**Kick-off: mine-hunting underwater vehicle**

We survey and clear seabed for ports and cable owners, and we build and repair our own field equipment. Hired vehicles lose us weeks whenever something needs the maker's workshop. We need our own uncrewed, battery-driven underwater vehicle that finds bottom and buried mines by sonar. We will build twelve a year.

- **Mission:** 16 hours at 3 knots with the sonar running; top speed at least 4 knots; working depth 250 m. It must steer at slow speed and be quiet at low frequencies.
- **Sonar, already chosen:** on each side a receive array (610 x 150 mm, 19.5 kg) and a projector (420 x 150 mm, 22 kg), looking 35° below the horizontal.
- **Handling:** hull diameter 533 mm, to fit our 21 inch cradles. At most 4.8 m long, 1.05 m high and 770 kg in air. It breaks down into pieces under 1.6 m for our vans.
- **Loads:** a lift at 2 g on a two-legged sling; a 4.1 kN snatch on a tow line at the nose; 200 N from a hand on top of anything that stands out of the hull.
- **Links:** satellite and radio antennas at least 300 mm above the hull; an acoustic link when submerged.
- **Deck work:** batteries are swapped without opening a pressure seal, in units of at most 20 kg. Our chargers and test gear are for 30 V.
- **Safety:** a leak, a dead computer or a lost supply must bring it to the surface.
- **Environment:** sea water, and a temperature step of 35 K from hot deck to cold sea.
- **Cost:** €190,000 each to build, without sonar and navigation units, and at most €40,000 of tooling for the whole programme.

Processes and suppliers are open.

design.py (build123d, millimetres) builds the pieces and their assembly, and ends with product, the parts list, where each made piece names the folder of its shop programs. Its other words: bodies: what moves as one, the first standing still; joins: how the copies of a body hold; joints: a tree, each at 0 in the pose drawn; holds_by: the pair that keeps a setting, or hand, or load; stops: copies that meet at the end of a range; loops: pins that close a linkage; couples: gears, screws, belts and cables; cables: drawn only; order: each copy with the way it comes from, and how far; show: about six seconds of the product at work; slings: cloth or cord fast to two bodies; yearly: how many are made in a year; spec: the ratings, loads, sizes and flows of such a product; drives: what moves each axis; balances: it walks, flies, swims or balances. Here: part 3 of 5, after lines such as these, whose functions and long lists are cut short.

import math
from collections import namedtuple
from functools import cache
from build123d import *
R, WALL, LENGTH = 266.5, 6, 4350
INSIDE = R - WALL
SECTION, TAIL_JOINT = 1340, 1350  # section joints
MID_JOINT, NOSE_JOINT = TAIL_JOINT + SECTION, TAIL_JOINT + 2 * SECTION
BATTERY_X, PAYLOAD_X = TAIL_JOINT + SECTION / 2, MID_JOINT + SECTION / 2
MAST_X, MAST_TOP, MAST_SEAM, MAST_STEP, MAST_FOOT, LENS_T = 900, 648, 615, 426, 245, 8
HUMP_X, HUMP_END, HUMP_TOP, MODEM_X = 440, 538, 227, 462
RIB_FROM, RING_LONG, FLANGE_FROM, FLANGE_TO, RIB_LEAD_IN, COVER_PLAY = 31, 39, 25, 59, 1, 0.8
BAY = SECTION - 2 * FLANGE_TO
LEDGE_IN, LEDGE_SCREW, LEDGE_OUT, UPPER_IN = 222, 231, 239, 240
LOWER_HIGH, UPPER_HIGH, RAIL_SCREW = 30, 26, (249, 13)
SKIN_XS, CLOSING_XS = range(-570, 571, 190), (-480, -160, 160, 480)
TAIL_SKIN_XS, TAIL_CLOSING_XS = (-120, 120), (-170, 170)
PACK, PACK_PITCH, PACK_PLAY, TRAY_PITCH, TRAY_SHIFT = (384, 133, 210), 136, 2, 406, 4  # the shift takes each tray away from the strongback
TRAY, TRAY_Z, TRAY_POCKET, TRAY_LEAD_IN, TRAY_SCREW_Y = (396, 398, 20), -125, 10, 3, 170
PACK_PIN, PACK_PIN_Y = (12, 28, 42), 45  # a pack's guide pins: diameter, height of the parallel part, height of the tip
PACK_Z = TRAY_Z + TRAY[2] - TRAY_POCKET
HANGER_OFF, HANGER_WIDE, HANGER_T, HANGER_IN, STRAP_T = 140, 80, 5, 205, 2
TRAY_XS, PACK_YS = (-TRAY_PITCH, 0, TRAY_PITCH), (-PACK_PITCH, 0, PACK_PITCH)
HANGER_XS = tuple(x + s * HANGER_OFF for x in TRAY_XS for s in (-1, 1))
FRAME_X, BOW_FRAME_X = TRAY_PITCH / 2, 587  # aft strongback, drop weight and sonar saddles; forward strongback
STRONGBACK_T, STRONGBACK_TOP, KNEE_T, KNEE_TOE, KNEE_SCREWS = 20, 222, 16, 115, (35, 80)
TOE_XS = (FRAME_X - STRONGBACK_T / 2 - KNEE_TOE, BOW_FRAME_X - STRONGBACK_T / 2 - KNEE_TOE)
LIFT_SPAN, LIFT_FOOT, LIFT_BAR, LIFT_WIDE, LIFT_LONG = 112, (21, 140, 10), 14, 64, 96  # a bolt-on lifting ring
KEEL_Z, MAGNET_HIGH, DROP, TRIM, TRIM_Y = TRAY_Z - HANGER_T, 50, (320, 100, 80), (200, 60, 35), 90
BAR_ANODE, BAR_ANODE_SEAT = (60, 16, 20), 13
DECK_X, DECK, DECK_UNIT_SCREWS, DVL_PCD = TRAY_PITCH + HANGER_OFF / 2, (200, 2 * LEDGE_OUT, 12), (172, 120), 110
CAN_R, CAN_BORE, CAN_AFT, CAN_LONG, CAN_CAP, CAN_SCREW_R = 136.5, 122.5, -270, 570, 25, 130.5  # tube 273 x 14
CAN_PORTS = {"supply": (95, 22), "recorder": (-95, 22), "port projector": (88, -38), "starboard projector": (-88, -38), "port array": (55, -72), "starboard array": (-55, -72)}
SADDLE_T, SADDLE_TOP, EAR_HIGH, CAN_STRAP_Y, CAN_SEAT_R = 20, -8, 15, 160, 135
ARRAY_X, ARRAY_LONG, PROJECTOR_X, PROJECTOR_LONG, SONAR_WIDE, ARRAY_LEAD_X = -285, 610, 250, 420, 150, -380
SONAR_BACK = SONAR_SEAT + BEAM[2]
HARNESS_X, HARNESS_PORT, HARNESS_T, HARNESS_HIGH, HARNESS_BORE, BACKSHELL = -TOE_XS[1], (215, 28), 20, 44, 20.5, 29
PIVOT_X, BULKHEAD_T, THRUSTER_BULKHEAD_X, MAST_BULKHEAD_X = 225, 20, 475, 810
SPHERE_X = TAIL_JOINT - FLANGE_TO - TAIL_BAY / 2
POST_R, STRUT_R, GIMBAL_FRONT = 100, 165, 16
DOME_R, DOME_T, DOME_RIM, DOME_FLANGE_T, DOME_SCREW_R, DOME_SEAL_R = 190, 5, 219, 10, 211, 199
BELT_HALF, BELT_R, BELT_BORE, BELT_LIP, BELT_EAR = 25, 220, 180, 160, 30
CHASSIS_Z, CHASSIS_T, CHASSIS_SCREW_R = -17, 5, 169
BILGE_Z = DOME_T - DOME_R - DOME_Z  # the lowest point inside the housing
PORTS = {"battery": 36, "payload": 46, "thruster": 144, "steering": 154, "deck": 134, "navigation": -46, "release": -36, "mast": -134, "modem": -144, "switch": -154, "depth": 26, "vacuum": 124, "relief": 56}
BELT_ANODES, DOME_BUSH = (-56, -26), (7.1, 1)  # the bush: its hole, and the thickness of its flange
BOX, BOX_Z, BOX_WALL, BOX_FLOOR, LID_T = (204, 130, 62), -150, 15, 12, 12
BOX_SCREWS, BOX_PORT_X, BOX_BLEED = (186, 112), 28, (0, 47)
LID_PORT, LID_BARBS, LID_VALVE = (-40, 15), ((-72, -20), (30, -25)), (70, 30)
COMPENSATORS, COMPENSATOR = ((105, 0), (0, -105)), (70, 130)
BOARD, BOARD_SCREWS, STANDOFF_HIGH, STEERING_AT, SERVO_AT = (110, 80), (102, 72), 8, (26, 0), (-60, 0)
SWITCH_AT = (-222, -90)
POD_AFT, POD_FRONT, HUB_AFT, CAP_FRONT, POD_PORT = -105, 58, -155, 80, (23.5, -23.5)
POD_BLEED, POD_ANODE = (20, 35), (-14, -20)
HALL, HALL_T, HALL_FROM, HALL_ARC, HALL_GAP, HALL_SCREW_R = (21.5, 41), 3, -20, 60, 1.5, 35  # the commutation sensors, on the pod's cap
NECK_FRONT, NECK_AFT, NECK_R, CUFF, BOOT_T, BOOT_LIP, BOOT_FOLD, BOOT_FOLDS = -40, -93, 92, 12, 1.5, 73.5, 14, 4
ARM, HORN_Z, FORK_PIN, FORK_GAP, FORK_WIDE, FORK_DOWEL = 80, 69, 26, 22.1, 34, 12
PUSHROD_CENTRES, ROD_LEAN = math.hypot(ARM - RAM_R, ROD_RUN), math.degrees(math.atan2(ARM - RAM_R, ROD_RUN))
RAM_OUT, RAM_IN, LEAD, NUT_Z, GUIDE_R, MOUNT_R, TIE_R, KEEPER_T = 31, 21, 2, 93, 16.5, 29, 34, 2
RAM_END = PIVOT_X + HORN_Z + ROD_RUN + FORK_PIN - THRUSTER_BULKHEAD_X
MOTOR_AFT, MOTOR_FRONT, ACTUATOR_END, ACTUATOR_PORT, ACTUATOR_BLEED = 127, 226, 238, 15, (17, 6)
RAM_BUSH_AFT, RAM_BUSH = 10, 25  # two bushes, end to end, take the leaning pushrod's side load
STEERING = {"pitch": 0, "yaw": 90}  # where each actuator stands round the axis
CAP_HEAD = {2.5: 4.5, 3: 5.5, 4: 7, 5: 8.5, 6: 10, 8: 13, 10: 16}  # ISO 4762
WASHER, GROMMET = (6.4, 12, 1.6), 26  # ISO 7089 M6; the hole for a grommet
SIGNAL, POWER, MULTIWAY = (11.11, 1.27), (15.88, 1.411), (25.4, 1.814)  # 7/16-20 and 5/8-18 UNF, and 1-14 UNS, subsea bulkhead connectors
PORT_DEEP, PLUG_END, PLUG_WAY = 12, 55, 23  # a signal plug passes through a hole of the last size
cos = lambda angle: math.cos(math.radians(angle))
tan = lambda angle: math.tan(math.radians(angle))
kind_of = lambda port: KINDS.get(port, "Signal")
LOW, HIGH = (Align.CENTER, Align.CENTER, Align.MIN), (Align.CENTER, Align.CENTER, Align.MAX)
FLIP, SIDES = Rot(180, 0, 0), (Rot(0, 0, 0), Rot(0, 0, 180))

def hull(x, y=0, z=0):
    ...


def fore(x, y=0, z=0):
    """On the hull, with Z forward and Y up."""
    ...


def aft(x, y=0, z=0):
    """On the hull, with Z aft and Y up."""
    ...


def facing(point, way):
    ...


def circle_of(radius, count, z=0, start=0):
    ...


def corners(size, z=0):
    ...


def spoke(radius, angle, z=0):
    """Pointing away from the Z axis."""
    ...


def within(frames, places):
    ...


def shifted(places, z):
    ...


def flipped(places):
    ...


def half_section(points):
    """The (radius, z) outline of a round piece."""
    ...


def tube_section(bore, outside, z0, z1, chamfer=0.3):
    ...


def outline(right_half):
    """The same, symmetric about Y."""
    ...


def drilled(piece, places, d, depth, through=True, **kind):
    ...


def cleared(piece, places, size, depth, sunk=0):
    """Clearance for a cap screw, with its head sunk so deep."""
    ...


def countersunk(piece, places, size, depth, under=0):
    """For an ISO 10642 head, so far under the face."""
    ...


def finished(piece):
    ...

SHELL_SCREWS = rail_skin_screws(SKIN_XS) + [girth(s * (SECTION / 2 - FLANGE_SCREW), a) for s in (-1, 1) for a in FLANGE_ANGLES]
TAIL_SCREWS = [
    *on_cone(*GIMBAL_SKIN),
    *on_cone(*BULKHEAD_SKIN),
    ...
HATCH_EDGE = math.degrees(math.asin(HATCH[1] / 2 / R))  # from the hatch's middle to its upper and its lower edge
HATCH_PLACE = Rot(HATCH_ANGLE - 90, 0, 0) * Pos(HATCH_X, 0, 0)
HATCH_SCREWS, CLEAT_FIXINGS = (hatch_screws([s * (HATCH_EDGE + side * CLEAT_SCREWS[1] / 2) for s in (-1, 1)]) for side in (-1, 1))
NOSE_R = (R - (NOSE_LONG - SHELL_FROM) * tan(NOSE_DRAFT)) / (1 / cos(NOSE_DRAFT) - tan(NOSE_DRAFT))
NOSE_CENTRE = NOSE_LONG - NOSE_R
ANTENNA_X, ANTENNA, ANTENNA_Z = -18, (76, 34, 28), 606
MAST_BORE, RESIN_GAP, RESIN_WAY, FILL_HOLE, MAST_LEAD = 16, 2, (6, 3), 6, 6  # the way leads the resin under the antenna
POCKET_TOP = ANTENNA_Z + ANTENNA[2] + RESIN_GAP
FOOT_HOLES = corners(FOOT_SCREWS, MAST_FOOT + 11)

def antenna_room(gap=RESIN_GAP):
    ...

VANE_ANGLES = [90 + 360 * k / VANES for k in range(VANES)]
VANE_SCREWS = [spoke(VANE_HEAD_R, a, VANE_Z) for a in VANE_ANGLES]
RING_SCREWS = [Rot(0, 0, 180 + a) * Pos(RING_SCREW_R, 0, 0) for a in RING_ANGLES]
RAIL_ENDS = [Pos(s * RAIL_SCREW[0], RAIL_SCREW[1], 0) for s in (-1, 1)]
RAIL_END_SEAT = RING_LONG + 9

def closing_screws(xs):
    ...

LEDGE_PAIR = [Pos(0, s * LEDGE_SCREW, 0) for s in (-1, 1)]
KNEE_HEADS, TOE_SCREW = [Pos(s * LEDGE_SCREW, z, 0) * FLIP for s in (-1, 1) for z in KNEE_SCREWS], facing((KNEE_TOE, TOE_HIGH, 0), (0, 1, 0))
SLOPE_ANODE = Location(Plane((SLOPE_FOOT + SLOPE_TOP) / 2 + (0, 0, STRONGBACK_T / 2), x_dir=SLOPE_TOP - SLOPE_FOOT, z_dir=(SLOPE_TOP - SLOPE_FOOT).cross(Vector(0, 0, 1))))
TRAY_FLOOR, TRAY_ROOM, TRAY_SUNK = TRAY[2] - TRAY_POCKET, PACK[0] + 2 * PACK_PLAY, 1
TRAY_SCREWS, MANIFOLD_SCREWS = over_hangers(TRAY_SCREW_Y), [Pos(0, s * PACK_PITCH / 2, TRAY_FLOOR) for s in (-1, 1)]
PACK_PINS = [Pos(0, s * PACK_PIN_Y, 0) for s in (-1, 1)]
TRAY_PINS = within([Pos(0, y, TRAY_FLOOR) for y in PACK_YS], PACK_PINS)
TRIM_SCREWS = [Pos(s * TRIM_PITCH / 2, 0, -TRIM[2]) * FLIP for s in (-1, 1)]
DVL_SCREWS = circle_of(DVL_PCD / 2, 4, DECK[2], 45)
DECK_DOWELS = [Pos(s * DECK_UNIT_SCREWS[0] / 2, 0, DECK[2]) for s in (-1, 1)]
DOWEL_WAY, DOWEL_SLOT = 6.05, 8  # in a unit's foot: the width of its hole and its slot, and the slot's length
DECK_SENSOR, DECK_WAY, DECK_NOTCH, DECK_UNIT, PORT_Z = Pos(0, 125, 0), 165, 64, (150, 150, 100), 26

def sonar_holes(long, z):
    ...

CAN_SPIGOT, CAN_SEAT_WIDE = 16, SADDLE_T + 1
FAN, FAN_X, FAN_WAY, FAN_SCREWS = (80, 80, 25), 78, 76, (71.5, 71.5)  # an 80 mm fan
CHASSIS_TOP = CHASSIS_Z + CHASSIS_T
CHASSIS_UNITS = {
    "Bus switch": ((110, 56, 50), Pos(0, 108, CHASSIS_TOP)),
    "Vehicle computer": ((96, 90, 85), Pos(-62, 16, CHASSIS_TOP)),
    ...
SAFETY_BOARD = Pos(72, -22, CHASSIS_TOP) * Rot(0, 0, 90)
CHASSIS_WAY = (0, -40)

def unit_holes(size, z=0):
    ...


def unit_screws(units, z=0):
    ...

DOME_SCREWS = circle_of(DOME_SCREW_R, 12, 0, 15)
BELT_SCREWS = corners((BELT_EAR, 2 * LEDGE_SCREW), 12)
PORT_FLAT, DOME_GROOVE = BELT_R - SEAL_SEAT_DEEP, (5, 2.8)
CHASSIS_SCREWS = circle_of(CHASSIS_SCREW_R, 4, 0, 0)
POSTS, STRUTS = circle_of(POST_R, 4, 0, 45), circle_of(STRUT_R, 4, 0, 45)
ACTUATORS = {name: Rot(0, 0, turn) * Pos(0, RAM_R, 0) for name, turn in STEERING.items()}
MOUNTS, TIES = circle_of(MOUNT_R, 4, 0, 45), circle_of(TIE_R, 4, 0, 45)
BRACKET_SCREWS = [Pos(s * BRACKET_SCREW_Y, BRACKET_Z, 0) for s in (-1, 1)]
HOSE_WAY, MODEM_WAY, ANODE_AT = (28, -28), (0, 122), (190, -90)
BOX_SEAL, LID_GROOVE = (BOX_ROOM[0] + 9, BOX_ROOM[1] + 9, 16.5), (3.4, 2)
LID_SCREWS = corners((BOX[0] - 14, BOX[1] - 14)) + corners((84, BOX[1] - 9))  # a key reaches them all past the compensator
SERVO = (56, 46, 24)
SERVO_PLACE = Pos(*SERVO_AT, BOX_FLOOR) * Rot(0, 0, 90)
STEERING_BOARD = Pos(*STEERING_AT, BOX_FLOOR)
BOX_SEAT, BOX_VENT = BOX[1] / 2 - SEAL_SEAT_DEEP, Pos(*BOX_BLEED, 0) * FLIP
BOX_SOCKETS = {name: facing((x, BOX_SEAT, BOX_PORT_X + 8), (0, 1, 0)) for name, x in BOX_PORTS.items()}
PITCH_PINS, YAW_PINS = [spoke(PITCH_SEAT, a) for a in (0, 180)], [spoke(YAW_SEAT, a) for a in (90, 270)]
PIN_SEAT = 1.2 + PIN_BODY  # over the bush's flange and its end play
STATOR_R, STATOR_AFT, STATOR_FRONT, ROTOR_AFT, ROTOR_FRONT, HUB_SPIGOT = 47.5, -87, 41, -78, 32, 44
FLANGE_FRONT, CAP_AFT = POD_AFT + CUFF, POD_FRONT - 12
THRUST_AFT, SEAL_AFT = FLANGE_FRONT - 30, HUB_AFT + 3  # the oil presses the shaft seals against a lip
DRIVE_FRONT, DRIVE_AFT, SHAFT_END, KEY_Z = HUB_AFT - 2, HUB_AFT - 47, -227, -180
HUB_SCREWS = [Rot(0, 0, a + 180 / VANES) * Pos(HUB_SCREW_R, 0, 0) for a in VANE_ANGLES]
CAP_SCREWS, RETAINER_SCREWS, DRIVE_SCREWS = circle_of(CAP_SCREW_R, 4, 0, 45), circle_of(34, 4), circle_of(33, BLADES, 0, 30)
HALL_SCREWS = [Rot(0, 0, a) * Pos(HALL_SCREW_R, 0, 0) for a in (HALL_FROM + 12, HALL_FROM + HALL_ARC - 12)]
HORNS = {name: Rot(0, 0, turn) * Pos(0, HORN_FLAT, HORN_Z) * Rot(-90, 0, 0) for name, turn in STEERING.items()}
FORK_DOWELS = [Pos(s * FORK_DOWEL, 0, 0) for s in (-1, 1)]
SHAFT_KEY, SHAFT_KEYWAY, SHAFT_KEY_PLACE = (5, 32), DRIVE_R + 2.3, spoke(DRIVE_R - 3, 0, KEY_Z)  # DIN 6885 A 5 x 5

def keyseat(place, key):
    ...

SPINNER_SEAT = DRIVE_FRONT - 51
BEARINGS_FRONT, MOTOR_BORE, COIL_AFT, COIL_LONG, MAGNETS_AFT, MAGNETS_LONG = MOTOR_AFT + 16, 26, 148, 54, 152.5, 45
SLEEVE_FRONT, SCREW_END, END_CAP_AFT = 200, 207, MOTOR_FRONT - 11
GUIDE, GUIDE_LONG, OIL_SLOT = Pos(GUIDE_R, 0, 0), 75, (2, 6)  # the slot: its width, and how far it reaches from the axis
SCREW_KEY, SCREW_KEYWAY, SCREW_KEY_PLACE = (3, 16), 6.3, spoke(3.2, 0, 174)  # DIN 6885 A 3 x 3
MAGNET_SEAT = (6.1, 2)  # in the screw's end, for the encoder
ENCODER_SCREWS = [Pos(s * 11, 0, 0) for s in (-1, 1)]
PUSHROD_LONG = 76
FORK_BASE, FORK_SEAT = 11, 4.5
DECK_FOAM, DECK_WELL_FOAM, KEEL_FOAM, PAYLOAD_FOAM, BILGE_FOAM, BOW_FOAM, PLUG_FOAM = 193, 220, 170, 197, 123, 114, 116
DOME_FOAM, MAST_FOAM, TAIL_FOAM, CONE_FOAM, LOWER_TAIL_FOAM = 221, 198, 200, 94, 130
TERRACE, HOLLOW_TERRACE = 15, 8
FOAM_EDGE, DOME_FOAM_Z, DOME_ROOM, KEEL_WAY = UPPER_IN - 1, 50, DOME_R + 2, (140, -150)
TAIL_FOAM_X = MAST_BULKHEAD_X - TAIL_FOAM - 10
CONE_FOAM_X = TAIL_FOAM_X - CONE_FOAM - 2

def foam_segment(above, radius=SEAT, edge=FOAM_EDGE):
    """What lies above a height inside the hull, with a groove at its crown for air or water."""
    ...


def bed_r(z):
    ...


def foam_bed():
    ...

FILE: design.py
def make_lower_tail_foam():
    """Comes up round the lower struts, the compensators and the hoses. It is bonded to the lower fairing and comes off with it, which lays the junction lid bare."""
    across = 2 * STRUT_R * cos(45) + 26
    with BuildPart() as foam:
        with BuildSketch():
            add(foam_segment(2 - DOME_FOAM_Z, R, R))
            with Locations((0, R)):
                RectangleRounded(26, 2 * (R - bed_r(0) + 8), 12, mode=Mode.SUBTRACT)  # the cone drains through it
            for size in ((across, across, 13), (200, 380, 20), (286, 104, 12)):
                RectangleRounded(*size, mode=Mode.SUBTRACT)
        extrude(amount=LOWER_TAIL_FOAM)
        revolve(foam_bed().rotate(Axis.Z, -90), Axis.Z, mode=Mode.INTERSECT)
    return finished(foam)


NOSE_FOAM = (FLANGE_TO, 164, 299)  # faces of its two layers, from the joint
BAIL_ROOM = (26, 146)  # a slot for the bail: its width, and the height of its floor


def terrace_r(z):
    return math.floor(math.sqrt((NOSE_R - WALL) ** 2 - (z + TERRACE - NOSE_CENTRE) ** 2) - 0.8)


def nose_foam(z0, z1):
    """Terraced to follow the nose."""
    with BuildPart() as foam:
        for z in range(z0, z1, TERRACE):
            with Locations((0, 0, z)):
                Cylinder(terrace_r(z), TERRACE, align=LOW)
        with BuildSketch():
            with Locations((0, R)):
                RectangleRounded(BAIL_ROOM[0], 2 * (R - BAIL_ROOM[1]), 12)
        extrude(amount=z1, mode=Mode.SUBTRACT)
    return finished(foam)


def make_nose_foam():
    return nose_foam(*NOSE_FOAM[:2])


def make_nose_tip_foam():
    return nose_foam(*NOSE_FOAM[1:])


# ================================================================ bought parts, modelled to their sizes
def turned(*points):
    with BuildPart() as part:
        revolve(half_section(points), Axis.Z)
    return part.part


def ring(bore, outside, wide, chamfer=0.2):
    """Given by its diameters, and standing on z = 0."""
    with BuildPart() as part:
        revolve(tube_section(bore / 2, outside / 2, 0, wide, chamfer), Axis.Z)
    return part.part


@cache
def make_screw(size, long, sunk=False):
    """ISO 4762, or countersunk to ISO 10642."""
    r, top = size / 2, 0 if sunk else size
    head = [(r, -0.62 * size), (1.12 * size, 0)] if sunk else [(r, 0), (CAP_HEAD[size] / 2, 0), (CAP_HEAD[size] / 2, top, 0.1 * size)]
    with BuildPart() as screw:
        revolve(half_section([(0, -long), (r, -long, 0.1 * size), *head, (0, top)]), Axis.Z)
        with BuildSketch(Plane.XY.offset(top)):
            RegularPolygon((0.33 if sunk else 0.4) * size, 6, major_radius=False)
        extrude(amount=-0.44 * size, mode=Mode.SUBTRACT)
    return screw.part


def make_nut(size, flats, high, collar=0):
    with BuildPart() as nut:
        with BuildSketch():
            RegularPolygon(flats / 2, 6, major_radius=False)
        extrude(amount=high)
        if collar:
            Cylinder(0.45 * flats, high + collar, align=LOW)
        Cylinder(size / 2, 50, mode=Mode.SUBTRACT)
    return nut.part


def make_o_ring(bore, cord):
    with BuildPart() as seal:
        Torus((bore + cord) / 2, cord / 2)
    return seal.part


def make_lid_seal():
    with BuildPart() as seal:
        with BuildSketch(mode=Mode.PRIVATE) as line:
            RectangleRounded(*BOX_SEAL)
        with BuildSketch(Plane.YZ):
            with Locations((BOX_SEAL[1] / 2, 0)):
                Circle(1.25)
        sweep(path=line.sketch.wire())
    return seal.part


def make_e_clip():
    with BuildPart() as clip:
        with BuildSketch():
            Circle(6)
            Circle(3, mode=Mode.SUBTRACT)
            Rectangle(10, 5.2, align=(Align.MIN, Align.CENTER), mode=Mode.SUBTRACT)
        extrude(amount=0.7)
    return clip.part


def make_gimbal_bush():
    return turned((6.02, -6), (7.03, -6, 0.3), (7.03, 0), (10, 0), (10, 1), (6.02, 1))


def make_rod_end():
    """Eye and M8 shank, toward +Z; the ball's bore lies along X."""
    with BuildPart() as eye:
        Cylinder(14, 8, rotation=(0, 90, 0))
        Cylinder(4, 42, align=LOW)
        Sphere(9.52, rotation=(0, 90, 0), mode=Mode.SUBTRACT)
    return eye.part


def make_rod_end_ball():
    with BuildPart() as ball:
        Sphere(9.5, rotation=(0, 90, 0))
        Cylinder(5.5, 22, rotation=(0, 90, 0))
        Cylinder(4, 22, rotation=(0, 90, 0), mode=Mode.SUBTRACT)
    return ball.part


def socket_sizes(thread):
    """Spanner size, and diameters of the body and of its plug."""
    return {SIGNAL: (16, 15, 21), POWER: (22, 20, 27), MULTIWAY: (32, 30, 38)}[thread]


def make_socket(thread, bore=0):
    """A bulkhead connector; with a bore, the fitting for an oil-filled hose, whose wires run on through it."""
    flats, body, _ = socket_sizes(thread)
    with BuildPart() as socket:
        with BuildSketch():
            RegularPolygon(flats / 2, 6, major_radius=False)
        extrude(amount=8)
        Cylinder(body / 2, 28, align=LOW)
        Cylinder(thread[0] / 2, PORT_DEEP, align=HIGH)
        if bore:
            Cylinder(bore / 2, 60, mode=Mode.SUBTRACT)
    return socket.part


def make_inline_socket():
    """Moulded onto its cable, so that it has no dry side. It goes through its bracket nose first, and a nut holds it by the sleeve's thread."""
    r, shoulder, end = socket_sizes(POWER)[1] / 2, -HARNESS_T, -HARNESS_T - BACKSHELL
    return turned((0, end), (r - 2, end), (r + 1, shoulder - 14), (r + 1, shoulder - 3), (r + 3, shoulder - 3), (r + 3, shoulder), (r, shoulder), (r, 28), (0, 28))


def make_plug(thread, bore=0):
    """Held by a threaded locking sleeve; a connector's plug is keyed by its pin pattern."""
    _, body, outside = socket_sizes(thread)
    return turned((body / 2, 12), (outside / 2, 12, 0.5), (outside / 2, 38, 1), (body / 2, 40), (body / 2 - 1, PLUG_END), (bore / 2, PLUG_END), (bore / 2, 28), (body / 2, 28))


def make_stud_unit(thread, deep, outside, long, bore=0):
    """A round unit that screws in by its own stud."""
    return turned((bore / 2, -deep), (thread / 2, -deep, 0.5), (thread / 2, 0), (outside / 2, 0), (outside / 2, long, 1), (bore / 2, long))


def make_tapped_unit(outside, long, size, deep):
    """A round unit with a tapped hole in its foot."""
    return turned((0, deep), (size / 2, deep), (size / 2, 0), (outside / 2, 0), (outside / 2, long, 2), (0, long))


def make_dome_bush():
    r, flange = DOME_BUSH[0] / 2 - 0.05, DOME_BUSH[1]
    return turned((2.6, 0.5 - DOME_FLANGE_T), (r, 0.5 - DOME_FLANGE_T), (r, 0), (5, 0), (5, flange), (2.6, flange))


LIFT_PIN, LIFT_SCREWS = LIFT_FOOT[2] + LIFT_BAR / 2 + 0.1, [Pos(0, s * LIFT_SPAN / 2, LIFT_FOOT[2]) for s in (-1, 1)]


def make_lifting_ring_base():
    with BuildPart() as base:
        Box(*LIFT_FOOT, align=LOW)
        with BuildSketch(Plane.XZ):
            add(outline([(LIFT_FOOT[0] / 2, 0), (LIFT_FOOT[0] / 2, LIFT_PIN + LIFT_BAR, 8)]))
            with Locations((0, LIFT_PIN)):
                Circle(LIFT_BAR / 2 + 0.05, mode=Mode.SUBTRACT)
        extrude(amount=LIFT_WIDE / 2 - 10, both=True)
        cleared(base, LIFT_SCREWS, 10, LIFT_FOOT[2])
    return base.part


def make_lifting_ring():
    """A forged D, lying folded; its straight bar is the hinge."""
    half, straight = LIFT_WIDE / 2, LIFT_LONG - LIFT_WIDE / 2
    with BuildPart() as ring:
        with BuildLine() as path:
            FilletPolyline((straight, half), (0, half), (0, -half), (straight, -half), radius=9)
            ThreePointArc((straight, -half), (LIFT_LONG, 0), (straight, half))
        with BuildSketch(Plane.YZ.offset(straight)):
            with Locations((half, 0)):
                Circle(LIFT_BAR / 2)
        sweep(path=path.line)
    return ring.part


def make_standoff():
    with BuildPart() as post:
        with BuildSketch():
            RegularPolygon(2.75, 6, major_radius=False)
        extrude(amount=STANDOFF_HIGH)
        Cylinder(1.5, 6, align=HIGH)
        with Locations((0, 0, STANDOFF_HIGH)):
            Cylinder(1.5, 6, align=HIGH, mode=Mode.SUBTRACT)
    return post.part


def make_unit(size, screw=4):
    """A cased piece of electronics with two mounting ears."""
    with BuildPart() as unit:
        Box(*size, align=LOW)
        fillet(unit.edges().filter_by(Axis.Z), 3)
        Box(size[0] + 20, 24, screw, align=LOW)
        cleared(unit, unit_holes(size, screw), screw, screw)
    return unit.part


def make_fan():
    with BuildPart() as fan:
        with BuildSketch():
            RectangleRounded(*FAN[:2], 4)
            Circle(FAN_WAY / 2, mode=Mode.SUBTRACT)
            Circle(16)
            for turn in (45, 135):
                Rectangle(FAN[0], 3, rotation=turn)
        extrude(amount=FAN[2])
        cleared(fan, corners(FAN_SCREWS, FAN[2]), 4, FAN[2])
    return fan.part


def make_housing_pad():
    with BuildPart() as pad:
        revolve(tube_section(CAN_SEAT_R, CAN_R, 0, SADDLE_T, 0.1), Axis.Z, 180)
    return pad.part

def make_set_screw(size, long):
    """ISO 4026."""
    with BuildPart() as screw:
        revolve(half_section([(0, -long), (size / 2, -long, 0.6), (size / 2, 0), (0, 0)]), Axis.Z)
        with BuildSketch():
            RegularPolygon(size / 4, 6, major_radius=False)
        extrude(amount=-size, mode=Mode.SUBTRACT)
    return screw.part


def make_encoder():
    with BuildPart() as encoder:
        Box(30, 14, 3, align=LOW)
        Box(12, 12, 6, align=LOW)
        cleared(encoder, shifted(ENCODER_SCREWS, 3), 3, 3)
    return encoder.part


def side_port(x, side, z):
    """A socket on a unit at a deck, facing port (1) or starboard (-1)."""
    return facing((x, side * DECK_UNIT[1] / 2, z), (0, side, 0))


UNIT_PORTS = {
    "Inertial unit": {"navigation": side_port(45, -1, PORT_Z), "log": side_port(0, -1, PORT_Z), "sound speed": side_port(0, 1, PORT_Z)},
    "Data recorder": {"data": side_port(0, -1, PORT_Z)},
    "Doppler log": {"inertial unit": side_port(0, -1, 1 - PORT_Z)},
}


def make_deck_unit(name):
    """Inertial unit or recorder, in its own pressure case and with its own sockets. A round hole locates it on one dowel, and a slot aligns it on the other."""
    hole, slot = shifted(DECK_DOWELS, 8 - DECK[2])
    with BuildPart() as unit:
        Box(*DECK_UNIT, align=LOW)
        fillet(unit.edges().filter_by(Axis.X).group_by(Axis.Z)[-1], 20)
        Box(DECK_UNIT_SCREWS[0] + 20, DECK_UNIT[1], 8, align=LOW)
        with Locations(*(Pos(0, 0, -DECK[2]) * port for port in UNIT_PORTS[name].values())):
            add(make_socket(SIGNAL))
        cleared(unit, corners(DECK_UNIT_SCREWS, 8), 6, 8)
        drilled(unit, [hole], DOWEL_WAY, 8)
        with BuildSketch(Plane(slot)):
            SlotOverall(DOWEL_SLOT, DOWEL_WAY)
        extrude(amount=-8, mode=Mode.SUBTRACT)
    return unit.part


DVL_LONG = 250


def make_doppler_log():
    """Four transducers, each 30 degrees off the plumb line."""
    with BuildPart() as log:
        revolve(half_section([(0, 0), (0, -DVL_LONG), (20, -DVL_LONG), (95, 75 * tan(30) - DVL_LONG), (95, -170), (75, -160), (75, 0)]), Axis.Z)
        with Locations(*(place * Rot(0, 150, 0) for place in circle_of(57, 4, 37 * tan(30) - DVL_LONG, 45))):
            Cylinder(32, 12)
        with Locations(*UNIT_PORTS["Doppler log"].values()):
            Cylinder(11, 6, align=HIGH)
            add(make_socket(SIGNAL))
        with Locations(*shifted(DVL_SCREWS, -DECK[2])):
            Cylinder(3, 14, align=HIGH, mode=Mode.SUBTRACT)
    return log.part


SONAR_SEAT_HIGH = 40


def make_sonar(long):
    """Potted piezoceramics on a backing, faced to the curve of the shell."""
    with BuildPart() as sonar:
        with BuildSketch(Plane.YZ):
            with Locations((0, -SONAR_BACK)):
                Circle(INSIDE - 2)
            Rectangle(SONAR_WIDE, 100, align=(Align.CENTER, Align.MIN), mode=Mode.INTERSECT)
        extrude(amount=long / 2, both=True)
        cleared(sonar, sonar_holes(long, 85), 8, 85, sunk=85 - SONAR_SEAT_HIGH)
    return sonar.part


STUD_TOP = PACK_Z - TRAY_Z + 22


def make_battery_pack():
    with BuildPart() as pack:
        Box(*PACK, align=LOW)
        fillet(pack.edges().filter_by(Axis.Z), 8)
        Cylinder(12, 22, align=LOW, mode=Mode.SUBTRACT)
        with Locations(*PACK_PINS):
            Cylinder(PACK_PIN[0] / 2 + 0.2, PACK_PIN[2] + 2, align=LOW, mode=Mode.SUBTRACT)
        with Locations(*(Pos(s * 110, 0, PACK[2]) for s in (-1, 1))):
            Box(90, 40, 14, align=HIGH, mode=Mode.SUBTRACT)  # hand grips
    return pack.part


MANIFOLD = (40, 2 * (PACK_PITCH + PACK_PIN_Y + 9), 32)


def make_battery_manifold():
    """Two tapered pins catch each pack 4 mm off its place, and have it in line 6 mm before its connector meets the stud."""
    r, parallel, tip = PACK_PIN[0] / 2, *PACK_PIN[1:]
    pin = turned((0, -TRAY_FLOOR), (r, -TRAY_FLOOR), (r, parallel), (r - 4, tip), (0, tip))
    with BuildPart() as bar:
        Box(*MANIFOLD, align=HIGH)
        with Locations(*((0, y) for y in PACK_YS)):
            Cylinder(12, STUD_TOP, align=LOW)
        with Locations(*TRAY_PINS):
            add(pin)
        with Locations(*shifted(MANIFOLD_SCREWS, -TRAY_FLOOR)):
            Cylinder(3, 14, align=HIGH, mode=Mode.SUBTRACT)
    return bar.part


def make_modem_transducer():
    """Its socket points down."""
    with BuildPart() as transducer:
        add(make_puck(32, 20))
        add(FLIP * make_socket(SIGNAL))
    return transducer.part


def make_antenna():
    with BuildPart() as antenna:
        with BuildSketch():
            SlotOverall(*ANTENNA[:2])
        extrude(amount=ANTENNA[2])
    return antenna.part


def make_mast_potting():
    """Poured under vacuum, it fills bore and head round the lead and the antenna, so the mast holds no air and needs no seal."""
    film = 0.05
    with BuildPart() as resin:
        with BuildSketch(Plane.XY.offset(ANTENNA_Z)):
            add(antenna_room(RESIN_GAP - film))
        extrude(amount=POCKET_TOP - ANTENNA_Z)
        with Locations((0, 0, ANTENNA_Z)):
            Box(RESIN_WAY[0] - 2 * film, ANTENNA[1] + 2 * (RESIN_GAP - film), RESIN_WAY[1], align=HIGH)
            Cylinder(MAST_BORE / 2 - film, ANTENNA_Z - MAST_FOOT - PORT_DEEP, align=HIGH)
            Cylinder(MAST_LEAD / 2, ANTENNA_Z, align=HIGH, mode=Mode.SUBTRACT)
        with Locations((ANTENNA_X, 0, MAST_TOP)):
            Cylinder(FILL_HOLE / 2 - film, MAST_TOP - POCKET_TOP, align=HIGH)
        with Locations((ANTENNA_X, 0, ANTENNA_Z)):
            add(make_antenna(), mode=Mode.SUBTRACT)
    return resin.part


def make_hall_sensors():
    """Three latches, potted in a sector; they face the commutation magnet."""
    with BuildPart() as module:
        revolve(tube_section(*HALL, -HALL_T, 0).rotate(Axis.Z, HALL_FROM), Axis.Z, HALL_ARC)
        countersunk(module, flipped(shifted(HALL_SCREWS, -HALL_T)), 3, HALL_T)
    return module.part


def make_bar_anode():
    with BuildPart() as anode:
        Box(*BAR_ANODE, align=LOW)
        fillet(anode.edges().filter_by(Axis.Y).group_by(Axis.Z)[-1], 5)
        cleared(anode, [Pos(0, 0, BAR_ANODE[2])], 6, BAR_ANODE[2], sunk=BAR_ANODE[2] - BAR_ANODE_SEAT)
    return anode.part


def make_block(*size):
    with BuildPart() as block:
        Box(*size, align=LOW)
    return block.part


def make_puck(d, high):
    return turned((0, 0), (d / 2, 0, 0.2), (d / 2, high, 0.2), (0, high))


def make_grommet():
    r = GROMMET / 2
    return turned((r - 1.5, -1.5), (r + 3, -1.5, 0.5), (r + 3, 0), (r, 0), (r, CHASSIS_T), (r + 3, CHASSIS_T), (r + 3, CHASSIS_T + 1.5, 0.5), (r - 1.5, CHASSIS_T + 1.5))


def make_leak_probe():
    return turned((0, 0.05), (8, 0.2), (8, 4), (0, 4))


def make_key(key):
    return keyseat(Location(), key)


def make_dowel(size, long):
    return turned((0, 0), (size / 2, 0, 0.1 * size), (size / 2, long, 0.1 * size), (0, long))


# ================================================================ where each copy sits, in the order of assembly
PLACES, LAST, BODIES, JOINS = {}, {}, {"hull": []}, []
UP, DOWN, AHEAD, ASTERN = (0, 0, 1), (0, 0, -1), (1, 0, 0), (-1, 0, 0)


def way_of(place, way):
    return tuple(round(v, 5) for v in (place * Pos(*way)).position - place.position)


def put(name, places, way=UP, travel=300, body="hull", **words):
    """Lists copies of a piece, and gives the steps that bring them in; way is in each copy's own frame."""
    places, steps = places if isinstance(places, list) else [places], {}
    LAST[name] = [f"{name}-{len(PLACES.setdefault(name, [])) + k + 1}" for k in range(len(places))]
    PLACES[name] += places
    BODIES.setdefault(body, []).extend(LAST[name])
    for copy, place in zip(LAST[name], places):
        steps.setdefault(way_of(place, way), []).append(copy)
    return [{"put": names, "from": direction, "travel": travel, **words} for direction, names in steps.items()]


def screws(name, places, body="hull"):
    return put(name, places, UP, SCREWS[name][1] + 10, body)


def screws_on_washers(name, places, body="hull"):
    return put("Washer", shifted(places, -WASHER[2]), UP, 40, body) + screws(name, places, body)


def inserts(shell, places):
    return put("Skin insert", places, UP, 12) + join("glue", "Skin insert", shell)


def bar_anodes(places):
    return put("Bar anode", places, UP, 30) + screws("Deck screw", shifted(places, BAR_ANODE_SEAT))


def one_by_one(name, places, *how, **words):
    steps, names = [], []
    for place in places:
        steps += put(name, place, *how, **words)
        names += LAST[name]
    LAST[name] = names
    return steps


def together(*steps):
    """The parts of one bought unit go in at once."""
    return [{**steps[0][0], "put": [copy for step in steps for copy in step[0]["put"]]}]


def group(name, steps, way, travel):
    return [{"group": name, "steps": steps}, {"put": ["@" + name], "from": way, "travel": travel}]


def led_in(steps, *moves):
    """The last of these steps, with a way in of several straight moves, listed from its place outward."""
    return [*steps[:-1], {"put": steps[-1]["put"], "path": moves}]


def join(kind, first, second):
    """Joins the copies of two pieces that were put last: each with its own, or all with the one."""
    a, b = LAST[first], LAST[second]
    JOINS.extend([a[k % len(a)], b[k % len(b)], kind] for k in range(max(len(a), len(b))))
    return []


def seal(name, place, body="hull"):
    return [{"put": step["put"], "in_place": "opened"} for step in put(name, place, body=body)]


def connect(kind, places, body="hull", part="socket", hose=False):
    return put(kind + " " + ({"socket": "hose fitting", "plug": "hose end"}[part] if hose else part), places, UP, 18, body)


def bearing(name, place, way, inner, outer):
    return together(put(name + " inner ring", place, way, 200, inner), put(name + " outer ring", place, way, 200, outer))


# Fasteners, all A4-70 stainless, as name: (size, length, countersunk). In metal they go in with medium thread locker,
# which also keeps the sea out of the thread; so do the gimbal pins, the posts' studs, the bearing nut and the sleeve nuts.
# Skin and hatch screws go in with anti-seize paste instead, as thread locker crazes ABS; those of the anodes go in bare, to conduct.
SCREWS = {
    "Skin screw": (6, 16, True), "Sunk screw": (6, 20, True), "Vane screw": (6, 150, False), "Tray screw": (5, 16, True), "Retainer screw": (4, 12, True), "Bearer screw": (4, 25, True), "Beam screw": (8, 35, True),
    "Hatch screw": (5, 12, True), "Sensor screw": (3, 8, True),
    "Rail screw": (8, 25, False), "Frame screw": (8, 35, False), "Sonar screw": (8, 55, False), "Bail screw": (8, 55, False), "Lift screw": (10, 30, False),
    "Strap screw": (6, 12, False), "Short screw": (6, 16, False), "Hanger screw": (6, 20, False), "Deck screw": (6, 25, False), "Ring screw": (6, 30, False), "Clamp bolt": (6, 30, False), "Box screw": (6, 35, False), "Closing screw": (6, 40, False), "Propeller screw": (6, 50, False), "Bracket screw": (6, 60, False),
    "Chassis screw": (5, 12, False), "Dome screw": (5, 20, False), "Pod cap screw": (5, 30, False), "Payload cap screw": (5, 35, False), "Hub screw": (5, 50, False), "Trim screw": (5, 45, False), "Tie screw": (5, 110, False),
    "Unit screw": (4, 8, False), "Rack screw": (4, 10, False), "Lid screw": (4, 20, False), "Fan screw": (4, 30, False), "Board screw": (3, 6, False), "Encoder screw": (3, 8, False), "Servo screw": (3, 10, False),
}
O_RINGS = {"Motor housing seal": (44, 2.5), "Actuator cap seal": (48, 2.5), "Pod hub seal": (84, 2.5), "Pod cap seal": (91, 2.5), "Payload cap seal": (246, 2.5), "Dome seal": (393, 3.5)}
PIVOT, THRUSTER_FRAME, MAST_FRAME, SPHERE = fore(PIVOT_X), fore(THRUSTER_BULKHEAD_X), fore(MAST_BULKHEAD_X), hull(SPHERE_X)
JUNCTION, BATTERY, PAYLOAD, NOSE, MAST = aft(MAST_BULKHEAD_X, 0, BOX_Z), hull(BATTERY_X), hull(PAYLOAD_X), fore(NOSE_JOINT), hull(MAST_X)
CAN = fore(PAYLOAD_X + CAN_AFT + CAN_CAP)
RACK = hull(PAYLOAD_X + CAN_AFT + CAN_CAP + CAN_SPIGOT)
LIFTS = {"aft ring": hull(BATTERY_X - FRAME_X), "forward ring": hull(PAYLOAD_X + BOW_FRAME_X) * SIDES[1]}  # each with X toward the other
HARNESS_SOCKETS = [aft(PAYLOAD_X + HARNESS_X - HARNESS_T / 2, s * HARNESS_PORT[0], HARNESS_PORT[1]) for s in (1, -1)]
MODEM, MAST_SOCKET, UPRIGHT = hull(MODEM_X, 0, HUMP_TOP - 23), MAST * Pos(0, 0, MAST_FOOT) * FLIP, Rot(90, 0, 0)
FORWARD_PORTS, AFT_PORTS = ("payload", "battery", "navigation", "release"), ("thruster", "steering", "mast", "modem", "switch")
at = lambda frame, z: frame * Pos(0, 0, z)


def actuator(name):
    frame, screw, ram = THRUSTER_FRAME * ACTUATORS[name], name + " screw", name + " ram"
    steps = [
        *put("Ram housing", frame),
        *one_by_one("Ram bush", [at(frame, RAM_BUSH_AFT + k * RAM_BUSH) for k in (1, 0)], DOWN, 70), *join("press", "Ram bush", "Ram housing"),
        *put("Rod seal", frame, DOWN, 20), *join("press", "Rod seal", "Ram housing"),
        *put("Guide rod", at(frame * GUIDE, MOTOR_AFT - GUIDE_LONG - 0.5), UP, 100), *join("press", "Guide rod", "Ram housing"),
        *group(ram, put("Ram", frame, body=ram) + put("Ram nut", frame, UP, 30, ram), AHEAD, 190), *join("glue", "Ram nut", "Ram"),  # thread locker
        *put("Stop disc", frame, UP, 30),
    ]
    motor, spindle = put("Motor housing", frame) + seal("Motor housing seal", at(frame, MOTOR_AFT + 6)), put("Lead screw", frame, body=screw)
    for z in (MOTOR_AFT, MOTOR_AFT + 8):
        spindle += bearing("Screw bearing", at(frame, z), UP, screw, "hull") + join("press", "Screw bearing inner ring", "Lead screw")
    motor += [
        *group(screw, spindle + put("Screw key", frame * SCREW_KEY_PLACE, UP, 6, screw), ASTERN, 100),
        *put("Rotor sleeve", frame, UP, 100, screw),
        *put("Steering rotor", at(frame, MAGNETS_AFT), UP, 90, screw), *join("glue", "Steering rotor", "Rotor sleeve"),
        *put("Sleeve nut", at(frame, SLEEVE_FRONT), UP, 40, screw),
        *put("Encoder magnet", at(frame, SCREW_END - MAGNET_SEAT[1]), UP, 30, screw), *join("glue", "Encoder magnet", "Lead screw"),
        *put("Steering stator", at(frame, COIL_AFT), UP, 90), *join("glue", "Steering stator", "Motor housing"),
    ]
    encoder = at(frame, END_CAP_AFT) * FLIP
    cap = [
        *put("Actuator cap", frame), *seal("Actuator cap seal", at(frame, END_CAP_AFT + 5.5)),
        *put("Encoder", encoder, UP, 20), *screws("Encoder screw", within([encoder], shifted(ENCODER_SCREWS, 3))),
        *connect("Signal", frame * Pos(0, ACTUATOR_PORT, ACTUATOR_END), hose=True), *put("Bleed screw", frame * Pos(*ACTUATOR_BLEED, ACTUATOR_END), UP, 15),
    ]
    steps += group(name + " motor", motor, AHEAD, 100) + group(name + " cap", cap, AHEAD, 30) + screws("Tie screw", within([frame], shifted(TIES, ACTUATOR_END)))
    mount = put("Seal keeper", at(frame, -KEEPER_T), DOWN, 40) + screws("Ring screw", within([at(frame, -KEEPER_T)], flipped(MOUNTS)))
    return group(name + " actuator", steps, AHEAD, 80) + mount + fork(ram_fork(name), ram)


def ram_fork(name):
    return THRUSTER_FRAME * ACTUATORS[name] * Pos(0, 0, RAM_END) * FLIP


def fork(place, body):
    return put("Fork", place, UP, 20, body) + screws("Short screw", at(place, FORK_SEAT), body)


ROD_FEET = {name: PIVOT * Rot(0, 0, turn) * Pos(0, ARM, HORN_Z) * Rot(ROD_LEAN, 0, 0) for name, turn in STEERING.items()}


def pushrod(name):
    """Ball ends at both ends, so that the pod can swing both ways at once."""
    middle, rod = at(ROD_FEET[name], PUSHROD_CENTRES / 2), name + " rod"
    ends = {"pod": ROD_FEET[name], name + " ram": at(ROD_FEET[name], PUSHROD_CENTRES) * FLIP}
    steps, pins = put("Pushrod", middle, body=rod), []
    for body, end in ends.items():
        eye = together(put("Rod end", end, DOWN, 40, rod), put("Rod end ball", end, DOWN, 40, body))
        steps += group(f"{name} end on {body}", eye + put("Jam nut", at(end, (PUSHROD_CENTRES - PUSHROD_LONG) / 2 - 4), UP, 30, rod), way_of(end, DOWN), 30) + join("glue", "Rod end", "Pushrod")  # thread locker
        pin = end * Pos(FORK_WIDE / 2, 0, 0) * Rot(0, 90, 0)
        pins += put("Clevis pin", pin, UP, 38, body) + put("Clevis clip", at(pin, -FORK_WIDE - 1.05), ASTERN, 12, body) + join("snap", "Clevis clip", "Clevis pin")
    return group(rod, steps, way_of(PIVOT * ACTUATORS[name], (0, 1, 0)), 150) + pins


def motor_pod():
    pod, spin = dict(body="pod"), dict(body="propeller")
    shaft = put("Propeller shaft", PIVOT, **spin)
    steps = put("Pod hub", PIVOT, **pod) + seal("Pod hub seal", at(PIVOT, POD_AFT + 6), **pod)
    for z in (FLANGE_FRONT - 15, THRUST_AFT):
        shaft += bearing("Thrust bearing", at(PIVOT, z), DOWN, "propeller", "pod") + join("press", "Thrust bearing inner ring", "Propeller shaft")
    shaft += put("Bearing nut", at(PIVOT, THRUST_AFT - 7), DOWN, 110, **spin)
    steps += [
        *one_by_one("Shaft seal", [at(PIVOT, SEAL_AFT), at(PIVOT, SEAL_AFT + 7)], UP, 70, **pod), *join("press", "Shaft seal", "Pod hub"),
        *group("shaft", shaft, AHEAD, 140),
        *put("Thrust retainer", at(PIVOT, FLANGE_FRONT), UP, 170, **pod), *screws("Retainer screw", within([at(PIVOT, FLANGE_FRONT + 4)], RETAINER_SCREWS), **pod),
        *put("Thruster rotor", at(PIVOT, ROTOR_AFT), UP, 150, **spin), *join("glue", "Thruster rotor", "Propeller shaft"),
        *put("Commutation magnet", at(PIVOT, ROTOR_FRONT), UP, 40, **spin), *join("glue", "Commutation magnet", "Propeller shaft"),  # its poles in line with the rotor's
        *bearing("Pilot bearing", at(PIVOT, CAP_AFT), UP, "propeller", "pod"), *join("press", "Pilot bearing inner ring", "Propeller shaft"),
    ]
    cap = put("Pod cap", PIVOT, **pod) + seal("Pod cap seal", at(PIVOT, CAP_AFT + 6), **pod)
    cap += put("Hall sensors", at(PIVOT, CAP_AFT), DOWN, 20, **pod) + screws("Sensor screw", within([at(PIVOT, CAP_AFT - HALL_T)], flipped(HALL_SCREWS)), **pod)
    return [
        *put("Pod tube", PIVOT, **pod),
        *put("Thruster stator", at(PIVOT, STATOR_AFT), UP, 160, **pod), *join("glue", "Thruster stator", "Pod tube"),
        *seal("Neck boot", PIVOT), *group("hub", steps, ASTERN, 180), *screws("Hub screw", within([at(PIVOT, HUB_AFT + 10)], flipped(HUB_SCREWS)), **pod),
        *group("pod cap", cap, AHEAD, 30), *join("glue", "Pilot bearing outer ring", "Pod cap"),  # retaining compound
        *screws("Pod cap screw", within([at(PIVOT, CAP_FRONT)], CAP_SCREWS), **pod),
        *connect("Power", PIVOT * Pos(*POD_PORT, CAP_FRONT), hose=True, **pod),
        *put("Bleed screw", PIVOT * Pos(*POD_BLEED, CAP_FRONT), UP, 15, **pod), *put("Small anode", PIVOT * Pos(*POD_ANODE, CAP_FRONT), UP, 20, **pod),
        *put("Gimbal bush", within([PIVOT], PITCH_PINS), UP, 20, **pod), *join("press", "Gimbal bush", "Pod tube"),
    ]


def thruster():
    return [
        *motor_pod(),
        *group("gimbal", put("Gimbal ring", PIVOT, body="gimbal") + put("Gimbal bush", within([PIVOT], YAW_PINS), UP, 20, "gimbal") + join("press", "Gimbal bush", "Gimbal ring"), AHEAD, 140),
        *put("Gimbal pin", within([PIVOT], shifted(PITCH_PINS, PIN_SEAT)), UP, 40, "gimbal"),
        *put("Gimbal housing", PIVOT, UP, 170),
        *put("Gimbal pin", within([PIVOT], shifted(YAW_PINS, PIN_SEAT)), UP, 45),
        *put("Boot clip", at(PIVOT, NECK_FRONT + 1.5), DOWN, 200), *join("crimp", "Boot clip", "Neck boot"), *join("clamp", "Neck boot", "Gimbal housing"),
        *put("Fork dowel", within([PIVOT * horn for horn in HORNS.values()], shifted(FORK_DOWELS, -7)), UP, 20, "pod"), *join("press", "Fork dowel", "Pod cap"),
        *(step for horn in HORNS.values() for step in fork(PIVOT * horn, "pod")),
        *put("Post stud", within([at(PIVOT, GIMBAL_FRONT + 14)], POSTS), UP, 30), *put("Gimbal post", within([at(PIVOT, GIMBAL_FRONT)], POSTS[:3]), UP, 120),
        *put("Stop post", at(PIVOT, GIMBAL_FRONT) * POSTS[3], UP, 120),
        *group("steering", put("Thruster bulkhead", THRUSTER_FRAME) + [step for name in STEERING for step in actuator(name)], AHEAD, 90),
        *screws("Frame screw", within([at(THRUSTER_FRAME, BULKHEAD_T)], POSTS)),
        *(step for name in STEERING for step in pushrod(name)),
        *connect("Power", PIVOT * Pos(*POD_PORT, CAP_FRONT), "pod", "plug", hose=True),
        *connect("Signal", [THRUSTER_FRAME * place * Pos(0, ACTUATOR_PORT, ACTUATOR_END) for place in ACTUATORS.values()], part="plug", hose=True),
    ]


def propulsor():
    pod, spin = dict(body="pod"), dict(body="propeller")
    wheel = put("Drive hub", PIVOT, **spin) + put("Propeller", PIVOT, DOWN, 90, **spin) + screws_on_washers("Propeller screw", within([at(PIVOT, SPINNER_SEAT)], flipped(DRIVE_SCREWS)), **spin)
    return [
        *put("Stator vane", [PIVOT * Rot(0, 0, a) for a in VANE_ANGLES], AHEAD, 20, **pod),
        *put("Duct", PIVOT, DOWN, 140, **pod), *screws_on_washers("Vane screw", within([PIVOT], VANE_SCREWS), **pod),
        *put("Propeller key", PIVOT * SHAFT_KEY_PLACE, UP, 12, **spin),
        *group("propeller", wheel, ASTERN, 90),
        *put("Propeller washer", at(PIVOT, DRIVE_AFT) * FLIP, UP, 45, **spin), *put("Propeller nut", at(PIVOT, DRIVE_AFT - 6) * FLIP, UP, 45, **spin),
    ]


def board(name, frame):
    return put("Standoff", within([frame], corners(BOARD_SCREWS)), UP, 70) + put(name, at(frame, STANDOFF_HIGH), UP, 70) + screws("Board screw", within([frame], corners(BOARD_SCREWS, STANDOFF_HIGH + 1.6)))


def units(frame, table, screw):
    return [step for name, (_, place) in table.items() for step in put(name, frame * place, UP, 120)] + screws(screw, within([frame], unit_screws(table, 4)))


def box_ports(part):
    return [step for name, place in BOX_SOCKETS.items() for step in connect(kind_of(name), JUNCTION * place, part=part, hose=name in STEERING)]


def junction_box():
    return [
        *put("Junction box", JUNCTION), *board("Steering board", JUNCTION * STEERING_BOARD),
        *put("Servo drive", JUNCTION * SERVO_PLACE, UP, 70), *screws("Servo screw", within([JUNCTION * SERVO_PLACE], unit_holes(SERVO, 3))),
        *box_ports("socket"), *put("Bleed screw", JUNCTION * BOX_VENT, UP, 15), *put("Lid seal", at(JUNCTION, BOX[2] - 1), UP, 20),
    ]


def junction_lid():
    """It goes on last: it hangs on the pod's hose while the wires of all three hoses are plugged in."""
    face = at(JUNCTION, BOX[2] + LID_T)
    lid = put("Junction lid", at(JUNCTION, BOX[2])) + put("Hose barb", [face * Pos(*place) for place in LID_BARBS], UP, 20) + put("Fill valve", face * Pos(*LID_VALVE), UP, 20)
    lid += [step for part in ("socket", "plug") for step in connect("Power", face * Pos(*LID_PORT), part=part, hose=True)]
    return led_in(group("junction lid", lid, ASTERN, 20), (-20, 0, 0), (0, 0, -200)) + screws("Lid screw", within([face], LID_SCREWS))


def belt_port(name):
    return SPHERE * spoke(PORT_FLAT, PORTS[name])


def sphere_ports(names, part):
    return [step for name in names for step in connect(kind_of(name), belt_port(name), part=part)]


def dome(face):
    """One TIG fillet all round, with the flange clamped flat."""
    return put("Dome flange", face) + put("Housing dome", at(face, DOME_FLANGE_T), UP, 20) + join("weld", "Housing dome", "Dome flange")


def main_housing():
    faces = [at(SPHERE, BELT_HALF), at(SPHERE, -BELT_HALF) * FLIP]
    chassis = put("Main chassis", SPHERE) + seal("Grommet", SPHERE * Pos(*CHASSIS_WAY, CHASSIS_Z)) + units(SPHERE, CHASSIS_UNITS, "Unit screw") + board("Safety board", SPHERE * SAFETY_BOARD)
    return [
        *put("Housing belt", SPHERE), *sphere_ports((*FORWARD_PORTS, *AFT_PORTS, "deck"), "socket"),
        *put("Depth sensor", belt_port("depth"), UP, 20), *put("Vacuum plug", belt_port("vacuum"), UP, 20), *put("Relief valve", belt_port("relief"), UP, 20),
        *put("Small anode", [SPHERE * spoke(PORT_FLAT, a) for a in BELT_ANODES], UP, 20),
        *group("chassis", chassis, UP, 120), *screws("Chassis screw", within([at(SPHERE, CHASSIS_TOP)], CHASSIS_SCREWS)),
        *put("Dome seal", shifted(faces, -DOME_GROOVE[1] / 2), UP, 100), *group("upper dome", dome(faces[0]), UP, 100),
        *group("lower dome", dome(faces[1]) + put("Leak probe", at(SPHERE, BILGE_Z), UP, 200), DOWN, 100), *join("glue", "Leak probe", "Housing dome"),
        *put("Dome bush", within(faces, shifted(DOME_SCREWS, DOME_FLANGE_T)), UP, 20), *screws("Dome screw", within(faces, shifted(DOME_SCREWS, DOME_FLANGE_T + DOME_BUSH[1]))),
    ]


def flanges(ends):
    """Half flanges, screwed to the ends of the rails."""
    return put("Half flange", ends, DOWN, 50) + screws("Rail screw", within(ends, flipped(shifted(RAIL_ENDS, RAIL_END_SEAT))))


def lower_ends(ends):
    return flanges(within(ends, [SIDES[1]])) + put("Joining ring", ends, (0, 1, 0), 300) + screws("Ring screw", within(ends, shifted(RING_SCREWS, FLANGE_TO)))


def upper_frame(rail, middle, ends):
    first = put("Cover flange", ends[0])
    rails = [{**step, "from": way_of(ends[0], UP)} for step in put(rail, within([middle], SIDES), UP, 50)]
    return first + rails + put("Cover flange", ends[1:], DOWN, 50) + screws("Rail screw", within(ends, flipped(shifted(RAIL_ENDS, RAIL_END_SEAT))))


def closed(middle, xs):
    return screws("Closing screw", within(within([middle], SIDES), shifted(closing_screws(xs), UPPER_HIGH)))


def tail():
    end, front = [aft(TAIL_JOINT)], at(MAST_FRAME, BULKHEAD_T)
    rail_ends = lambda z: screws("Frame screw", [MAST_FRAME * Pos(s * RAIL_SCREW[0], z, 0) * FLIP for s in (-1, 1)])
    bulkhead = [
        *put("Mast bulkhead", MAST_FRAME),
        *group("junction box", junction_box(), ASTERN, 20), *screws("Box screw", within([front * Pos(0, BOX_Z)], corners(BOX_SCREWS))),
        *put("Magnetic switch", MAST_FRAME * Pos(*SWITCH_AT) * FLIP, UP, 25), *put("Anode", MAST_FRAME * Pos(*ANODE_AT) * FLIP, UP, 25),
    ]
    foams = [fore(SPHERE_X), fore(SPHERE_X) * SIDES[1], aft(SPHERE_X) * SIDES[1]]
    steps = [
        *thruster(),
        *put("Compensator", [at(THRUSTER_FRAME, BULKHEAD_T) * Pos(*place) for place in COMPENSATORS], UP, 240),
        *put("Tail strut", within([at(THRUSTER_FRAME, BULKHEAD_T)], STRUTS), UP, 240),
        *screws("Frame screw", within([THRUSTER_FRAME], flipped(STRUTS + [Pos(*place) for place in COMPENSATORS]))),
        *group("mast bulkhead", bulkhead, AHEAD, 120), *screws("Frame screw", within([front], STRUTS)), *box_ports("plug"), *junction_lid(),
        *put("Lower tail rail", within([SPHERE], SIDES), (0, 1, 0), 60), *rail_ends(-RAIL_SCREW[1]), *lower_ends(end),
        *group("main housing", main_housing(), UP, 520), *screws("Deck screw", within([SPHERE], BELT_SCREWS)),
        *sphere_ports(AFT_PORTS, "plug"), *put("Blanking plug", belt_port("deck"), UP, 18),
        *group("tail upper frame", upper_frame("Upper tail rail", SPHERE, end), UP, 300), *closed(SPHERE, TAIL_CLOSING_XS), *rail_ends(RAIL_SCREW[1]),
        *put("Mast foam", aft(SPHERE_X), (0, 1, 0)), *one_by_one("Dome foam", foams, (0, 1, 0)),
        *put("Mast bracket", hull(MAST_BULKHEAD_X + BULKHEAD_T, 0, MAST_FOOT), UP, 60), *screws("Frame screw", within([MAST_FRAME], flipped(BRACKET_SCREWS))),
        *put("Tail foam", fore(TAIL_FOAM_X), (0, 1, 0)), *put("Cone foam", within([fore(CONE_FOAM_X)], SIDES), (0, 1, 0)),
    ]
    lower = put("Lower tail fairing", hull(0) * FLIP) + inserts("Lower tail fairing", within([hull(0) * FLIP], TAIL_SCREWS))
    lower += put("Lower tail foam", fore(TAIL_FOAM_X) * SIDES[1], (0, -1, 0)) + join("glue", "Lower tail foam", "Lower tail fairing")
    steps += group("lower fairing", lower, DOWN, 320)
    hatch = hull(0) * HATCH_PLACE
    fairing = put("Upper tail fairing", hull(0)) + inserts("Upper tail fairing", within([hull(0)], TAIL_SCREWS))
    fairing += put("Hatch cleat", [hatch * Rot(s * HATCH_EDGE, 0, 0) for s in (-1, 1)], DOWN, 30) + screws("Hatch screw", within([hatch], CLEAT_FIXINGS))
    # The modem's and the mast's plugs are mated in the open, on their cables' service loops, and then go in with fairing and mast.
    fairing += group("modem", put("Modem fairing", hull(0)) + put("Modem transducer", MODEM, DOWN, 50), UP, 100)
    fairing += join("glue", "Modem transducer", "Modem fairing") + join("glue", "Modem fairing", "Upper tail fairing") + connect("Signal", MODEM * FLIP, part="plug")
    steps += group("upper fairing", fairing, UP, 300) + screws("Skin screw", within([hull(0), hull(0) * FLIP], TAIL_SCREWS))
    steps += put("Deck hatch", hatch, UP, 30) + screws("Hatch screw", within([hatch], HATCH_SCREWS))
    mast = [
        *put("Mast", MAST), *put("Antenna", MAST * Pos(ANTENNA_X, 0, ANTENNA_Z), UP, 30), *join("glue", "Antenna", "Mast"),
        *put("Strobe lens", MAST, UP, 30), *join("glue", "Strobe lens", "Mast"), *put("Radome", MAST, UP, 30), *join("glue", "Radome", "Strobe lens"),
        *put("Mast socket", MAST_SOCKET, UP, 18), *join("glue", "Mast socket", "Mast"),
        *({"put": step["put"], "in_place": "poured"} for step in put("Mast potting", MAST)), *join("glue", "Mast potting", "Mast"),
        *connect("Coax", MAST_SOCKET, part="plug"),
    ]
    return steps + group("mast", mast, UP, 100) + screws_on_washers("Deck screw", within([MAST], FOOT_HOLES)) + propulsor()


def skin(shell, place, way):
    holes = within([place], SHELL_SCREWS)
    return group(shell.lower() + " shell", put(shell, place) + inserts(shell, holes), way, 300) + screws("Skin screw", holes)


def belly(kind, middle):
    return skin(kind + " belly", middle * FLIP, DOWN)


def cover(kind, middle, foams):
    """It carries its foam, given as name: stations, and lifts off after eight screws."""
    x = middle.position.X
    steps = upper_frame("Upper rail", middle, [fore(x - SECTION / 2), aft(x + SECTION / 2)]) + skin(kind + " cover", middle, UP)
    for foam, stations in foams.items():
        steps += one_by_one(foam, [fore(x + station) for station in stations], (0, -1, 0)) + join("glue", foam, kind + " cover")
    return group(kind.lower() + " cover", steps, UP, 300) + closed(middle, CLOSING_XS)


def strongback_at(lift):
    return LIFTS[lift] * Location(Plane((-STRONGBACK_T / 2, 0, 0), x_dir=(0, 1, 0), z_dir=AHEAD))

def knees(lift):
    places = [LIFTS[lift] * Pos(STRONGBACK_T / 2, s * LEDGE_SCREW, 0) * UPRIGHT for s in (-1, 1)]
    return put("Knee", places, (0, 1, 0)) + screws("Closing screw", within(places, [TOE_SCREW])) + screws("Frame screw", within([strongback_at(lift)], KNEE_HEADS)) + bar_anodes([strongback_at(lift) * SLOPE_ANODE])


def lifting_ring(lift):
    """It folds under the hull line; raised, it stands 75 mm clear of the skin, and lets a pack pass."""
    top = at(LIFTS[lift], STRONGBACK_TOP)
    return together(put("Lifting ring base", top, UP, 60), put("Lifting ring", at(top, LIFT_PIN), UP, 60, lift)) + screws("Lift screw", within([top], LIFT_SCREWS))


STRAPS = [BATTERY * Pos(x, 0, 0) for x in TRAY_XS]
TRAYS = [strap * SIDES[x < 0] * Pos(TRAY_SHIFT, 0, 0) for strap, x in zip(STRAPS, TRAY_XS)]  # the aft one is turned round
PACK_XS = [tray.position.X - BATTERY_X for tray in TRAYS]


def battery_section():
    hangers, trims = [BATTERY * Pos(x, 0, 0) for x in HANGER_XS], [BATTERY * Pos(FRAME_X, s * TRIM_Y, KEEL_Z) for s in (-1, 1)]
    steps = [
        *put("Strongback", strongback_at("aft ring")), *put("Lower rail", within([BATTERY], SIDES), (0, 1, 0), 40),
        *put("Tray hanger", hangers, UP, 420), *screws("Hanger screw", within(hangers, shifted(LEDGE_PAIR, HANGER_T))),
        *knees("aft ring"), *bar_anodes(within([BATTERY], corners((2 * TOE_XS[1], 2 * LEDGE_SCREW)))), *lower_ends([fore(TAIL_JOINT), aft(MID_JOINT)]),
        *put("Release magnet", [at(hanger, KEEL_Z) * FLIP for hanger in hangers[3:5]], UP, 140), *screws("Skin screw", shifted(hangers[3:5], TRAY_Z)),
    ]
    for k, tray in enumerate(shifted(TRAYS, TRAY_Z)):
        fitted = put("Battery tray", tray) + put("Battery manifold", tray, DOWN, 50) + screws("Sunk screw", within([at(tray, -TRAY_SUNK)], MANIFOLD_SCREWS))
        steps += led_in(group(f"tray {k + 1}", fitted, UP, 440), (2 if k else -2, 0, 0), (0, 0, 440))  # its lip slides under the strongback
        steps += screws("Tray screw", within([at(tray, -TRAY_SUNK)], TRAY_SCREWS))
    keel = [fore(BATTERY_X + x) * SIDES[1] for x in (PACK_XS[0] - 22 - KEEL_FOAM, PACK_XS[0] + 22, PACK_XS[1] - 22 - KEEL_FOAM, PACK_XS[2] + 22)]
    sides = [place * SIDES[1] for x in (PACK_XS[1] + 22, PACK_XS[2] - 22 - KEEL_FOAM) for place in (fore(BATTERY_X + x), aft(BATTERY_X + x + KEEL_FOAM))]
    return steps + [
        *put("Trim weight", trims, DOWN, 140), *screws("Trim screw", within(trims, TRIM_SCREWS)),
        *put("Keel foam", keel, (0, 1, 0), 150), *put("Keel side foam", sides, (0, 1, 0), 150), *belly("Battery", BATTERY),
        *join("glue", "Keel foam", "Battery belly"), *join("glue", "Keel side foam", "Battery belly"),
    ]


def loaded():
    """With the hull banded and its trunk cables plugged in: the packs, the lifting rings, both covers and the drop weight."""
    row = lambda start, long, count: [start + k * (long + 0.5) for k in range(count)]
    well, payload = STRONGBACK_T / 2 + 1 - FRAME_X, row(1 - BAY / 2, PAYLOAD_FOAM, 6)
    return [
        *put("Battery pack", within(TRAYS, [Pos(0, y, PACK_Z) for y in PACK_YS]), UP, 400),
        *put("Strap pad", shifted(STRAPS, PACK_Z + PACK[2])), *put("Battery strap", STRAPS), *join("glue", "Strap pad", "Battery strap"), *screws("Strap screw", within(STRAPS, shifted(LEDGE_PAIR, STRAP_T))),
        *(step for lift in LIFTS for step in lifting_ring(lift)),
        *cover("Battery", BATTERY, {"Deck foam": row(1 - BAY / 2, DECK_FOAM, 2) + row(well + DECK_WELL_FOAM + 1, DECK_FOAM, 3), "Deck well foam": [well]}),
        *cover("Payload", PAYLOAD, {"Payload foam": payload[:5], "Payload well foam": payload[5:]}),
        *put("Drop weight", BATTERY * Pos(FRAME_X, 0, KEEL_Z - MAGNET_HIGH), DOWN, 100), *join("magnet", "Drop weight", "Release magnet"),
    ]


def can_ports(part):
    return [step for name, place in CAN_PORTS.items() for step in connect(kind_of(name), CAN * Pos(*place, -CAN_CAP) * FLIP, part=part)]
